We supply single-use ware to cell-culture laboratories. They want a clear, sterile 96-well microplate with its own lid, in which cells are grown, fed by pipette and read through the floor.

1. We need 5 million sets a year at 0.40 euro a set, before packing and sterilising. A set weighs 75 g or less.
2. It fits existing readers and nests: footprint 127.76 x 85.48 mm within 0.25, flange 6.10 mm high, height without lid 14.35 mm. Above the flange, sealing films need a body of 122.5 to 124.5 by 80.5 to 82.3 mm.
3. The wells stand in 8 rows of 12 at 9 mm pitch. A1 is centred 14.38 mm from the left edge and 11.24 mm from the back.
4. Each well holds at least 0.3 mL. Its clear, flat floor is at least 5 mm across and at most 1.2 mm thick.
5. With the lid on, the set stays inside the footprint and under 19 mm high.
6. The lid admits gas but keeps out dust and drops. Four days at 37 °C and 90% humidity may cost 10% of a 0.2 mL fill; corner wells dry first. Condensation must not run from well to well.
7. The lid goes on one way round only and lifts off with less than 0.5 N. A gloved hand picking the set off the bench must take the plate, not the lid.
8. Filled plates stack ten high, bare or lidded, level and without sliding off. Lids must not touch wells, and floors stay 1 mm clear of whatever is beneath.
9. Robot jaws squeeze the base with up to 20 N anywhere along its sides. Some have pads, some bare 3 mm pins.
10. It is used and stored between -10 and 50 °C, takes 25 kGy of gamma in the pack, and is wiped outside with 70% ethanol. Cells must attach to the floors.

# The design

The outside is largely settled before I start: footprint, flange, height and well grid are given. What is left is how to hold 96 wells in that box with little plastic, how a loose lid can breathe without drying the corners, and how plates stack without touching a floor.

The loads are small. A set of 65 g with 0.2 mL in each well weighs (0.065 + 0.0192) x 9.81 = 0.83 N, so the lowest lid in a stack of ten carries 9 x 0.83 = 7.5 N. The jaw is the hard case. I take 26 N, 1.3 times the brief's figure, at the foot and midway between supports.

**One material, two pieces**

The price decides the material. Medical polystyrene is clear, stays clear under gamma and takes a plasma treatment that lets cells attach. At roughly 2 euro a kilo, 65 g costs 0.13 euro. A cyclic olefin reads better in the ultraviolet, but at about 8 euro a kilo the resin alone would cost 0.52. Polypropylene is too hazy. A separate film or glass floor would be flatter, but it adds a part and a joint to every set, so I mould floors and wells together. At 5 million a year both pieces are injection moulded in straight-pull tools.

**Wells without a solid block**

Each well is a tapered bore, 6.85 mm at the mouth, 6.35 at the floor and 10.8 deep: pi/12 x 10.8 x (6.85² + 6.85 x 6.35 + 6.35²) = 370 mm³, or 0.37 mL. The taper gives the core pin about 1.3 degrees of draft. A 0.25 mm bevel at the bottom leaves a flat window 5.85 mm across. The floor is 1 mm thick and its underside is 2.55 mm above the bench.

The simplest field is a solid block with 96 holes. Between four wells it would be about 6 mm thick, which cools slowly and sinks. Filling the 77 spaces adds about 77 x 26 mm² x 10 mm = 20 cm³, or 21 g, and takes the set to 86 g. Separate cups hung from a closed deck save that plastic, but leave 96 free ends to find their own height under the reader. I turn this round: the tubes share one floor, and the spaces between them are open above. Thin webs, 0.9 mm at the foot, tie each tube to its neighbours. The user can put water in the spaces to steady the humidity. The mouths stand 0.8 mm above the deck, so a spill does not creep straight into the next well.

**The wall, the skirt and the jaw**

The upper body is 123.4 x 81.2 mm at the rim, with 1.2 mm walls. The base skirt is 1.8 mm. Ten ribs under the deck, three on each long side and two at each end, tie the wall to the wells.

Both long sides carry fine upright serrations for gloves. Over the middle 80 mm they are sunk, with crests 0.15 mm and valleys 0.35 mm below the face, which leaves 1.45 mm of skirt. A bare 3 mm pin sets this thickness. It bends the skirt about the shoulder, 4.5 mm above the force. If the load spreads at 45 degrees to 12 mm, the stress is 6 x 26 x 4.5 / (12 x 1.45²) = 28 MPa. Polystyrene breaks at around 45. A 1.5 mm skirt would keep only 1.15 mm behind the grooves and reach 44 MPa, which has no margin. A padded jaw 10 mm wide spreads to 19 mm and gives 18 MPa.

The ends have no grooves but wider rib spacing. For a padded jaw on a 1.5 mm skirt I estimate about 27 MPa there, so a pin on 1.8 mm gives 27 x 19/12 x (1.5/1.8)² = 30 MPa.

The sunk panel also hides the gates. Two tunnel gates feed smooth strips in the front panel, and their scars stay 0.15 mm below the crests. The lowest 0.8 mm of the base, where nests locate, is smooth and ungated. The plate shrinks onto its 96 pins, so these stand in the ejector half. Walls have 1 degree of draft, the outsides of wells and ribs 0.5, and the serrations run along the pull.

**A lid that breathes round a corner**

A snap-on lid would need undercuts, and its pull would have to stay below 0.5 N over millions of parts. A loose lid of about 20 g needs 0.2 N. The price is that it falls off if the plate is tipped over.

Its skirt reaches 6.5 mm below the rim, with a gap of 0.47 mm a side. Two lugs on each wall of the plate stand 0.2 mm proud, so a lid pushed sideways still leaves a 0.2 mm air gap along each wall. Both corners of the column-12 end are cut at 45 degrees, 6.3 mm along each side of the plate, and the lid follows them. A lid turned end for end lands on the square corners and stands up to 6.5 mm high there.

A plain gap under the cover would let dust drift straight in. So a rib hangs from the ceiling into the channel inside the rim. It ends 0.3 mm above the deck along the sides, half a millimetre lower than the rim top, so air has to dip under it. At the four corners the rib goes down to the deck and shuts the path beside the wells that dry first. Eight pads near the corners rest on the rim. A low ring over each well, 0.7 mm clear of its mouth, keeps condensation in place.

For drying, I count only the skirt gap: 0.47 mm by 404 mm round is 190 mm², 6.5 mm long. Vapour loss is 27 mm²/s x 4.4e-6 mg/mm³ x 190 / 6.5 = 0.0035 mg/s, or 0.3 g a day out of 19 g. That is about 6% in four days, averaged over the plate.

**Stacking on an edge**

If the next plate's skirt simply stood on a flat lid, its foot would overlap the edge by less than 1.1 mm and nothing would centre it. I raise the middle of the lid's top by 1.1 mm, to 123.5 x 81.3 mm, so that the skirt hangs round it. Fourteen seats inside the skirt, 0.9 mm above the foot, take the weight near the edge. The same seats stand on the rim of a bare plate, and the lugs end at 13.3 mm, just under the upper skirt's foot at 13.45. The skirt itself centres the stack: across its width the play on a lid is (85.48 - 2 x 1.8 - 81.3) / 2 = 0.29 mm a side, and on a bare plate about the same. Centring pads 0.15 mm proud would take half of that. Floors stay 2.55 - 0.9 = 1.65 mm above the surface beneath.

The lid's cover is 1.5 mm and its skirt 1 mm. It is fed by one hot valve gate in the middle of the outside, between four wells.

Assembly is short: mould both, plasma-treat the plate and blow it clean, stand it on its skirt, match the cut corners, lower the lid, then pack and irradiate. At 10 s a shot, four-cavity tools need about 3,500 hours a year each.

**Check against the brief**

1. Mass: met, 65 g against 75. Cost: not costed; two pieces, one resin and no joining serve it. Resin takes 0.13 of the 0.40 euro; moulding, tools and plasma treatment must be priced before release.
2. Interfaces: met as drawn, 127.76 x 85.48 mm, flange 6.10, height 14.35. The upper body is at most 124.1 x 81.9 over the lugs, within 124.5 x 82.3. Moulded size and warp are to be measured.
3. Well grid: met, 9 mm pitch, with A1 at (127.76 - 99) / 2 = 14.38 mm from the left and (85.48 - 63) / 2 = 11.24 from the back.
4. Wells: met, 0.37 mL against 0.3, a 5.85 mm window against 5 and a 1 mm floor against 1.2. Clarity is to be tested.
5. Lidded size: met. The lid is 126.6 x 84.4 mm, inside the footprint even when pushed over, and the set is 16.85 high, under 19.
6. Dust, gas and condensation: to be tested. Drying is estimated at 6% on average against 10%; the corner wells need a trial, and if they lose more, the skirt gap must shrink.
7. Lid: one way round, met; lift 0.2 N against 0.5, met. With the lid centred, the grip crests stand about 0.3 mm outside it on each side; with the lid pushed over, they are barely proud. A gloved trial should settle it; if the lid comes along, its skirt must end higher.
8. Stacking: level seating, on fourteen seats at one height, and 1.65 mm under the floors against 1, met as drawn. Whether the 0.9 mm overlap, of which a lid's bevel leaves 0.4 upright, stops sliding is to be tested, and so is whether moulded bow leaves the skirt its 0.29 mm of play. I estimate that 10 N spread over the cover takes 0.3 of the 0.7 mm above the wells; to be tested at 50 °C, since creep adds to it. About 8 N from a fingertip in the middle would close that gap. This stays open: the lid needs more headroom, for which the height limit leaves about 2 mm, unless the buyer rules out such a press.
9. Jaws: to be tested. At 26 N a bare pin gives 28 MPa on the long sides and an estimated 30 MPa on the ends, against about 45 at break; a padded jaw gives less.
10. Temperature: met at 50 °C, since polystyrene softens near 85 °C. The cold end, gamma, ethanol wiping and cell attachment are to be tested.

Two more points remain open. The roots of the ribs and seats are the thickest spots, at about 2.3 mm, and may show sink. There is no row or column lettering; only the cut corners tell the ends apart, and the buyer has yet to be asked whether the deck should carry it.

design.py (build123d, millimetres) builds the pieces and their assembly, and ends with product, the parts list, where each made piece names the folder of its shop programs. Its other words: bodies: what moves as one, the first standing still; joints: a tree, each at 0 in the pose drawn; loose: taken away before the rest moves; stops: copies that meet at the end of a range; order: each copy with the way it comes from, and how far; show: about six seconds of the product at work; carries: the load of its use; yearly: how many are made in a year; spec: the ratings, loads, sizes and flows of such a product; tolerances: datums, sizes and fits that matter, by piece.

FILE: design.py
"""Clear 96-well flat-bottom culture plate with a low-evaporation lid."""
from math import radians, sqrt, tan

from build123d import *


WALL, EDGE_R, BLEND_R, LEAD_IN = 1.2, 0.3, 0.6, 0.5
DRAFT = 1                           # walls and lugs
FIELD_DRAFT = 0.5                   # outsides of the wells, and their ribs
RIDGE_DRAFT = 5                     # low rims, rings and ridges

# Base: SBS plate, ANSI/SLAS 1 to 3, medium flange
BASE_L, BASE_W, BASE_R = 127.76, 85.48, 2
FLANGE_H, PLATE_H = 6.1, 14.35
SKIRT = 1.8                         # thickness

# Upper body: SBS top, keyed by two cut corners
TOP_L, TOP_W, TOP_R = 123.4, 81.2, 1.2
KEY = 6.3
RIM_W, RIM_H = 1, 0.8

# Wells: wells 96, ANSI/SLAS 4; A1 lies 14.38 from the left edge and 11.24 from the back
COLUMNS, ROWS, PITCH = 12, 8, 9
MOUTH_D, WELL_OD = 6.85, 8.2
FLOOR_D, WELL_DEPTH = 6.35, 10.8    # 0.37 mL over 0.32 cm2
FLOOR = 1                           # thickness of the windows
WEB, ROOT_R = 0.9, 0.3              # thin web from each well to its neighbour; radius at the roots of ribs
BEVEL = 0.25
HEEL_R = 1                          # round the scalloped edge of the floor

# Ribs under the deck, and lugs that centre the lid
RIB_T, SIDE_RIBS, RIB_PITCH, RIB_Y = 1.1, 3, 36, 27
RIB_Z = 3.8                         # lower edge of the ribs: a notch between the wells and each foot
END_FOOT, NOTCH_R = 4, 0.8          # an end rib's foot reaches this far in from the skirt; radius in its notch
LUG_X, LUG_W, LUG_PROUD, LUG_TOP = 45, 2, 0.2, 13.3

# Stacking: seats inside the skirt stand on the rim or the lid below, and the skirt centres them
SEAT_Z, SEAT_REACH = 0.9, 2.5       # height over the bench; reach from the skirt on the long sides
SEAT_ROOT = 2                       # a seat widens to this at the skirt

# Serrated grips, each with a sunk panel
GROOVES, GROOVE_PITCH, GROOVE_DEPTH, GROOVE_Z = 180, 0.635, 0.15, 0.8
CREST = 0.05                        # the tool's teeth are this much deeper, which leaves flat lands
PANEL_GROOVES, PANEL_DEPTH, PANEL_Z = 126, 0.2, 2

# Two tunnel gates, each on a smooth strip in the front panel; their scars stay below the crests
GATE_X, GATE_Z, GATE_D, SCAR_H = 9.5, 4.2, 1.4, 0.1
STRIP_W, STRIP_DEPTH = 2.4, 0.4

# Lid: SBS lid, narrower than the grips. It is supplied on the plate and stands there in the assembly
LID_PLAY, LID_DROP = 0.45, 6.5      # play a side; skirt below the plate's rim
COVER, LID_WALL, COVE_R = 1.5, 1, 1.5       # cover, skirt and the radius between them
HEADROOM, RING_H, VENT = 1, 0.3, 0.3        # ceiling over the rim; rings under it; air gap under the baffle
RIDGE_W = 0.7                       # width of rings and pads
STACK_H, STACK_GROW = 1.1, 0.05     # raised top that enters the next plate: height; size over the upper body
BAFFLE_W, BAFFLE_INSET = 0.9, 2.3   # labyrinth rib, inside the plate's edge
FOOT_L, PAD_FROM_CORNER = 16, 11    # the baffle's corner feet; pads on the plate's rim
LID_CLEAR, LID_LIFT = 15, 70        # lifted free of the plate; lifted out of the way

SPAN_L, SPAN_W = (COLUMNS - 1) * PITCH, (ROWS - 1) * PITCH
INSIDE_L, INSIDE_W = BASE_L - 2 * SKIRT, BASE_W - 2 * SKIRT
DECK_Z = PLATE_H - RIM_H
FLOOR_Z = PLATE_H - WELL_DEPTH
WELL_Z = FLOOR_Z + WELL_DEPTH / 2
UNDER_Z = FLOOR_Z - FLOOR
CEILING_Z = PLATE_H + HEADROOM
LID_TOP_Z = CEILING_Z + COVER
LID_EDGE_Z = PLATE_H - LID_DROP


def lean(height, angle=DRAFT):
    """How far a drafted wall moves in over a height."""
    return height * tan(radians(angle))


GATE_Y = STRIP_DEPTH + lean(GATE_Z) - BASE_W / 2
LID_INSIDE = LID_PLAY + lean(CEILING_Z - LID_EDGE_Z)


def drafted(sketch, root_z, tip_z, angle=DRAFT, radius=0):
    """A sketch extruded up or down, narrowing from its root to its tip, whose edge may be rounded."""
    root = Plane.XY.offset(root_z)
    with BuildPart() as prism:
        with BuildSketch(root):
            add(sketch)
        extrude(amount=tip_z - root_z)
        draft(prism.faces() - prism.faces().filter_by(Plane.XY), root, angle if tip_z > root_z else -angle)
        if radius:
            fillet(prism.edges().filter_by_position(Axis.Z, tip_z - radius, tip_z + radius), radius)
    return prism.part


def keyed(grow, band=0):
    """Outline of the upper body grown on every side, or a band just inside it."""
    with BuildSketch() as outline:
        Rectangle(TOP_L + 2 * grow, TOP_W + 2 * grow)
        chamfer(outline.vertices().group_by(Axis.X)[-1], KEY + grow * (2 - sqrt(2)))
        fillet(outline.vertices(), max(TOP_R + grow, BLEND_R))
        if band:
            add(keyed(grow - band), mode=Mode.SUBTRACT)
    return outline.sketch


def step_root(part):
    """The inside corner where a narrower body stands on a wider one."""
    return part.faces().filter_by(Plane.XY).sort_by(Axis.Z)[1].inner_wires()[0].edges()


def blended(sketch):
    """A sketch with its inside corners rounded."""
    return offset(offset(sketch, ROOT_R), -ROOT_R)


def seat(reach):
    """A seat across the skirt, with a bevelled root."""
    with BuildSketch() as section:
        Rectangle(RIB_T, 2 * reach)
        RegularPolygon(SEAT_ROOT / 2, 4)
    return section.sketch


def well_block(roof_z):
    """What hangs under the deck: the wells, their ribs and the stacking seats."""
    with BuildSketch() as wells:
        with GridLocations(PITCH, PITCH, COLUMNS, ROWS):
            Circle(WELL_OD / 2)
        Rectangle(SPAN_L + 3 * WEB, SPAN_W + 3 * WEB)       # the outer webs stand one web further out
    with BuildSketch() as ribbed:
        add(wells.sketch)
        with GridLocations(RIB_PITCH, 0, SIDE_RIBS, 1):
            Rectangle(RIB_T, BASE_W)
        with GridLocations(0, 2 * RIB_Y, 1, 2):
            Rectangle(BASE_L, RIB_T)
    with BuildSketch() as seats:                            # at the end of each rib and behind each side lug
        with GridLocations(RIB_PITCH, INSIDE_W, SIDE_RIBS, 2):
            add(seat(SEAT_REACH))
        with GridLocations(INSIDE_L, 2 * RIB_Y, 2, 2):
            add(seat(END_FOOT), rotation=90)
        with GridLocations(2 * LUG_X, INSIDE_W, 2, 2):
            add(seat(SEAT_REACH))
    with BuildPart() as block:
        add(drafted(blended(ribbed.sketch), roof_z, RIB_Z, FIELD_DRAFT))
        add(drafted(blended(wells.sketch), roof_z, UNDER_Z, FIELD_DRAFT, HEEL_R))
        add([drafted(face, roof_z, SEAT_Z, FIELD_DRAFT) for face in seats.faces()])
    return block.part


def underside():
    """The hollow under the deck, round the block of wells."""
    step_z, roof_z = FLANGE_H - WALL, DECK_Z - WALL
    with BuildSketch() as skirt:
        RectangleRounded(INSIDE_L, INSIDE_W, BLEND_R)
    with BuildPart() as hollow:
        add(drafted(skirt.sketch, 0, step_z, radius=EDGE_R))
        add(drafted(keyed(lean(PLATE_H - step_z) - WALL), step_z, roof_z, radius=EDGE_R))
        add(well_block(roof_z), mode=Mode.SUBTRACT)
        chamfer(hollow.edges(Select.NEW).filter_by_position(Axis.Z, FLANGE_H, DECK_Z), BEVEL)
        notches = hollow.edges().filter_by(Axis.Y).filter_by_position(Axis.Z, RIB_Z - EDGE_R / 2, RIB_Z + EDGE_R / 2)
        fillet(notches.group_by(Axis.X)[0] + notches.group_by(Axis.X)[-1], NOTCH_R)
    return hollow.part


def tubes():
    """The outsides of the wells, bevelled into their common floor."""
    with BuildPart() as field:
        with Locations((0, 0, UNDER_Z + FLOOR / 2)):
            Box(COLUMNS * PITCH, ROWS * PITCH, FLOOR)
        with Locations((0, 0, WELL_Z)), GridLocations(PITCH, PITCH, COLUMNS, ROWS):
            Cone(WELL_OD / 2 + lean(WELL_DEPTH, FIELD_DRAFT), WELL_OD / 2, WELL_DEPTH)
        chamfer(field.edges().filter_by(GeomType.CIRCLE).group_by(Axis.Z)[0], BEVEL)
    return field.part


def bore():
    """The inside of a well, with a bevel round its flat window."""
    with BuildPart() as room:
        Cone(FLOOR_D / 2, MOUTH_D / 2, WELL_DEPTH)
        chamfer(room.edges().sort_by(Axis.Z)[0], BEVEL)
    return room.part


def lug():
    """An upright lug, mostly in the wall; its sloped top leads the lid in."""
    with BuildSketch() as section:
        Rectangle(LUG_W, WALL)
    with BuildPart() as post:
        add(drafted(section.sketch, FLANGE_H, LUG_TOP))
        chamfer(post.edges().group_by(Axis.Z)[-1], LUG_PROUD)
    return post.part


def relief(profile, z):
    """A profile (along, deep) cut into the front of the base from z up; it leans with the wall."""
    with BuildPart() as cut:
        with BuildSketch(Plane(origin=(0, lean(z) - BASE_W / 2, z))):
            Polygon(*profile, (profile[-1][0] - WALL, -WALL), (profile[0][0] + WALL, -WALL), align=None)
        extrude(amount=FLANGE_H, dir=(0, lean(1), 1))
    return cut.part


def serration(count, z, sunk=0):
    """A row of upright V grooves, open upward along the pull."""
    half = count * GROOVE_PITCH / 2
    return relief([(half - i * GROOVE_PITCH / 2, sunk + (GROOVE_DEPTH if i % 2 else -CREST))
                   for i in range(2 * count + 1)], z)


def gate_strip():
    """The smooth strip round a gate, less the scar that stays on it."""
    with BuildPart() as strip:
        add(relief([(STRIP_W / 2, STRIP_DEPTH), (-STRIP_W / 2, STRIP_DEPTH)], PANEL_Z))
        with BuildSketch(Plane.XZ.offset(SCAR_H - GATE_Y)), Locations((0, GATE_Z)):
            Circle(GATE_D / 2)
        extrude(amount=-STRIP_DEPTH, mode=Mode.SUBTRACT)
    return strip.part


def make_plate():
    shoulder = lean(PLATE_H - FLANGE_H)
    lug_out = shoulder + LUG_PROUD - WALL / 2
    with BuildSketch() as footprint:
        RectangleRounded(BASE_L, BASE_W, BASE_R)
    with BuildSketch() as pocket:
        Rectangle(SPAN_L + WEB, SPAN_W + WEB)
    with BuildSketch() as webs:
        with GridLocations(PITCH, 0, COLUMNS - 2, 1):
            Rectangle(WEB, SPAN_W)
        with GridLocations(0, PITCH, 1, ROWS - 2):
            Rectangle(SPAN_L, WEB)
    with BuildPart() as plate:
        # Base, upper body and the deck sunk inside its rim
        add(drafted(footprint.sketch, 0, FLANGE_H, radius=EDGE_R))
        add(drafted(keyed(shoulder), FLANGE_H, PLATE_H, radius=EDGE_R))
        fillet(step_root(plate), EDGE_R)
        add(drafted(keyed(-RIM_W), PLATE_H, DECK_Z, RIDGE_DRAFT, radius=EDGE_R), mode=Mode.SUBTRACT)

        # Lugs, two on each wall
        with GridLocations(2 * LUG_X, TOP_W + 2 * lug_out, 2, 2):
            add(lug())
        with GridLocations(TOP_L + 2 * lug_out, 2 * RIB_Y, 2, 2):
            add(lug(), rotation=(0, 0, 90))

        # Wells: tubes with raised mouths, which stand in an open pocket and are tied by thin webs
        add(drafted(pocket.sketch, DECK_Z, FLOOR_Z, FIELD_DRAFT), mode=Mode.SUBTRACT)
        add(drafted(webs.sketch, FLOOR_Z, DECK_Z, FIELD_DRAFT))
        add(tubes())
        with Locations((0, 0, WELL_Z)), GridLocations(PITCH, PITCH, COLUMNS, ROWS):
            add(bore(), mode=Mode.SUBTRACT)
        add(underside(), mode=Mode.SUBTRACT)

        # Grips on both long sides
        with PolarLocations(0, 2):
            add(serration(PANEL_GROOVES, PANEL_Z, PANEL_DEPTH), mode=Mode.SUBTRACT)
            add(serration(GROOVES, GROOVE_Z), mode=Mode.SUBTRACT)
        with GridLocations(2 * GATE_X, 0, 2, 1):
            add(gate_strip(), mode=Mode.SUBTRACT)
    return plate.part


def make_lid():
    """The lid, at the height at which it lies on the plate."""
    with BuildSketch() as ring:
        Circle(WELL_OD / 2)
        Circle(WELL_OD / 2 - RIDGE_W, mode=Mode.SUBTRACT)
    with BuildSketch() as pad:
        Rectangle(RIDGE_W, BAFFLE_INSET + LID_PLAY + BAFFLE_W)
    pad_in = BAFFLE_INSET - LID_PLAY
    with BuildPart() as lid:
        # Cover with its raised top: the seats of the next plate stand on it, and its skirt hangs round it
        add(drafted(keyed(LID_INSIDE + LID_WALL), LID_EDGE_Z, LID_TOP_Z - STACK_H, radius=EDGE_R))
        add(drafted(keyed(STACK_GROW), LID_TOP_Z - STACK_H, LID_TOP_Z))
        fillet(step_root(lid), EDGE_R)
        chamfer(lid.faces().sort_by(Axis.Z)[-1].edges(), LEAD_IN)

        # Skirt, with a lead-in at its mouth
        add(drafted(keyed(LID_INSIDE), LID_EDGE_Z, CEILING_Z, radius=COVE_R), mode=Mode.SUBTRACT)
        chamfer(lid.faces().sort_by(Axis.Z)[0].inner_wires()[0].edges(), LEAD_IN)

        # Labyrinth baffle: its corners stand on the deck, and air passes under its sides
        add(drafted(keyed(-BAFFLE_INSET, BAFFLE_W), CEILING_Z, DECK_Z, RIDGE_DRAFT))
        with Locations((0, 0, DECK_Z)):
            Box(TOP_L - 2 * FOOT_L, TOP_W, 2 * VENT, mode=Mode.SUBTRACT)
            Box(TOP_L, TOP_W - 2 * FOOT_L, 2 * VENT, mode=Mode.SUBTRACT)

        # Pads from skirt to baffle, two at each corner
        with GridLocations(TOP_L - 2 * PAD_FROM_CORNER, TOP_W - pad_in, 2, 2):
            add(drafted(pad.sketch, CEILING_Z, PLATE_H, RIDGE_DRAFT))
        with GridLocations(TOP_L - pad_in, TOP_W - 2 * PAD_FROM_CORNER, 2, 2):
            add(drafted(pad.sketch, CEILING_Z, PLATE_H, RIDGE_DRAFT), rotation=(0, 0, 90))

        # A condensation ring over each well
        with GridLocations(PITCH, PITCH, COLUMNS, ROWS):
            add(drafted(ring.sketch, CEILING_Z, CEILING_Z - RING_H, RIDGE_DRAFT))
    return lid.part


if __name__ == "__main__":
    plate, lid = make_plate(), make_lid()
    assembly = Compound(children=[
        Location((0, 0, 0)) * plate,  # Plate-1
        Location((0, 0, 0)) * lid,  # Lid-1
    ])

LID_N, FULL_N = 0.2, 0.84           # weight of the lid; of plate and lid with 0.2 mL in each well
JAW_N = 26
LID_GRIP = [0, 0, LID_TOP_Z]        # midway between the fingers, which pinch the skirt on its two long sides
BASE_GRIP = [0, PANEL_DEPTH + lean(GATE_Z) - BASE_W / 2, GATE_Z]
WELL_A1 = [-SPAN_L / 2, SPAN_W / 2, WELL_Z]

product = {
    "name": "96-well culture microplate with lid",
    "yearly": 5000000,
    # Both are gamma-sterilised in a peel pack and the wells plasma-treated; the pack and these steps are left out
    "pieces": {
        "Plate": {"folder": "plate", "material": "PS medical", "finish": "clear"},
        "Lid": {"folder": "lid", "material": "PS medical", "finish": "clear"},
    },
    "bodies": {"plate": ["Plate-1"], "lid": ["Lid-1"]},
    # The lid is guided only while its skirt overlaps the plate; above that the hand carries it freely
    "joints": [{"name": "lid", "type": "slide", "on": "plate", "moves": "lid", "at": [0, 0, PLATE_H],
                "axis": [0, 0, 1], "range": [0, LID_LIFT], "loose": True}],
    "stops": [{"joint": "lid", "at": 0, "between": ["Lid-1", "Plate-1"]}],
    "order": [{"put": ["Plate-1"]}, {"put": ["Lid-1"], "from": [0, 0, 1], "travel": LID_CLEAR}],
    "show": [{"move": {"lid": LID_LIFT}, "seconds": 2}, {"move": {"lid": LID_LIFT}, "seconds": 1.5},
             {"move": {"lid": LID_CLEAR}, "seconds": 1.5}, {"move": {"lid": 0}, "seconds": 1}],
    "carries": [{"on": ["Lid-1"], "newtons": 10}],
    "tolerances": {"Plate": {
        "datums": [[0, SKIRT / 2 - BASE_W / 2, 0], [0, BASE_W / 2, GROOVE_Z / 2], [-BASE_L / 2, 0, GROOVE_Z / 2]],
        "features": [{"at": [BASE_L / 2, 0, GROOVE_Z / 2], "place": 0.25},
                     {"at": [0, -BASE_W / 2, GROOVE_Z / 2], "place": 0.25},
                     {"at": WELL_A1, "d": (MOUTH_D + FLOOR_D) / 2, "position": 0.7}]}},
    "spec": {
        "size": [BASE_L, BASE_W, LID_TOP_Z],
        "grams": 65,
        # One gripper jaw, midway between two ribs of a long side or of an end
        "loads": [{"on": "Plate-1", "newtons": JAW_N, "way": [0, 1, 0], "at": [RIB_PITCH / 2, -BASE_W / 2, GROOVE_Z / 2]},
                  {"on": "Plate-1", "newtons": JAW_N, "way": [1, 0, 0], "at": [-BASE_L / 2, 0, GROOVE_Z / 2]}],
        "mates": [["Plate-1", "SBS plate"], ["Plate-1", "SBS top"], ["Plate-1", "wells 96"], ["Lid-1", "SBS lid"]],
        "wetted": ["Plate-1", "Lid-1"],
        "meets": ["water", "ethanol"],      # aqueous media in the wells; 70% ethanol only as a wipe outside
        "range_c": [-20, 60],
        "acts": [
            {"act": "plate grip", "mate": "SBS gripper", "grip": "Plate-1", "at": BASE_GRIP,
             "by": ["squeeze on the serrated base"], "curve": [[0, 0], [0.1, 10]], "source": "usual values"},
            {"act": "lift", "mate": "bench", "grip": "Plate-1", "at": BASE_GRIP,
             "curve": [[0, FULL_N], [LID_LIFT, FULL_N]], "source": "worked"},
            {"act": "plate in nest", "mate": "SBS nest", "grip": "Plate-1", "at": BASE_GRIP,
             "by": ["corner spring of the nest"], "curve": [[0, 0], [1, 3], [2, 1.5], [4, 1.5], [4.1, 5]],
             "source": "usual values"},
            {"act": "plate lid off", "joint": "lid", "from": 0, "to": LID_CLEAR, "grip": "Lid-1", "at": LID_GRIP,
             "hold": "Plate-1", "curve": [[0, LID_N], [LID_CLEAR, LID_N]], "source": "worked"},
            {"act": "dip tips into a column", "mate": "tip 200", "grip": "Plate-1", "at": BASE_GRIP,
             "by": ["tips touch the well floors"], "curve": [[0, 0], [WELL_DEPTH, 0], [WELL_DEPTH + 0.1, 1]],
             "source": "usual values"},
            {"act": "plate lid on", "joint": "lid", "from": LID_CLEAR, "to": 0, "grip": "Lid-1", "at": LID_GRIP,
             "hold": "Plate-1", "curve": [[LID_CLEAR, -LID_N], [0, -LID_N]], "source": "worked"},
            {"act": "stack on a bare or lidded plate", "mate": "SBS plate", "grip": "Plate-1", "at": BASE_GRIP,
             "curve": [[0, -FULL_N], [SEAT_Z, -FULL_N], [SEAT_Z + 0.1, 0]], "source": "worked"},
        ],
    },
}
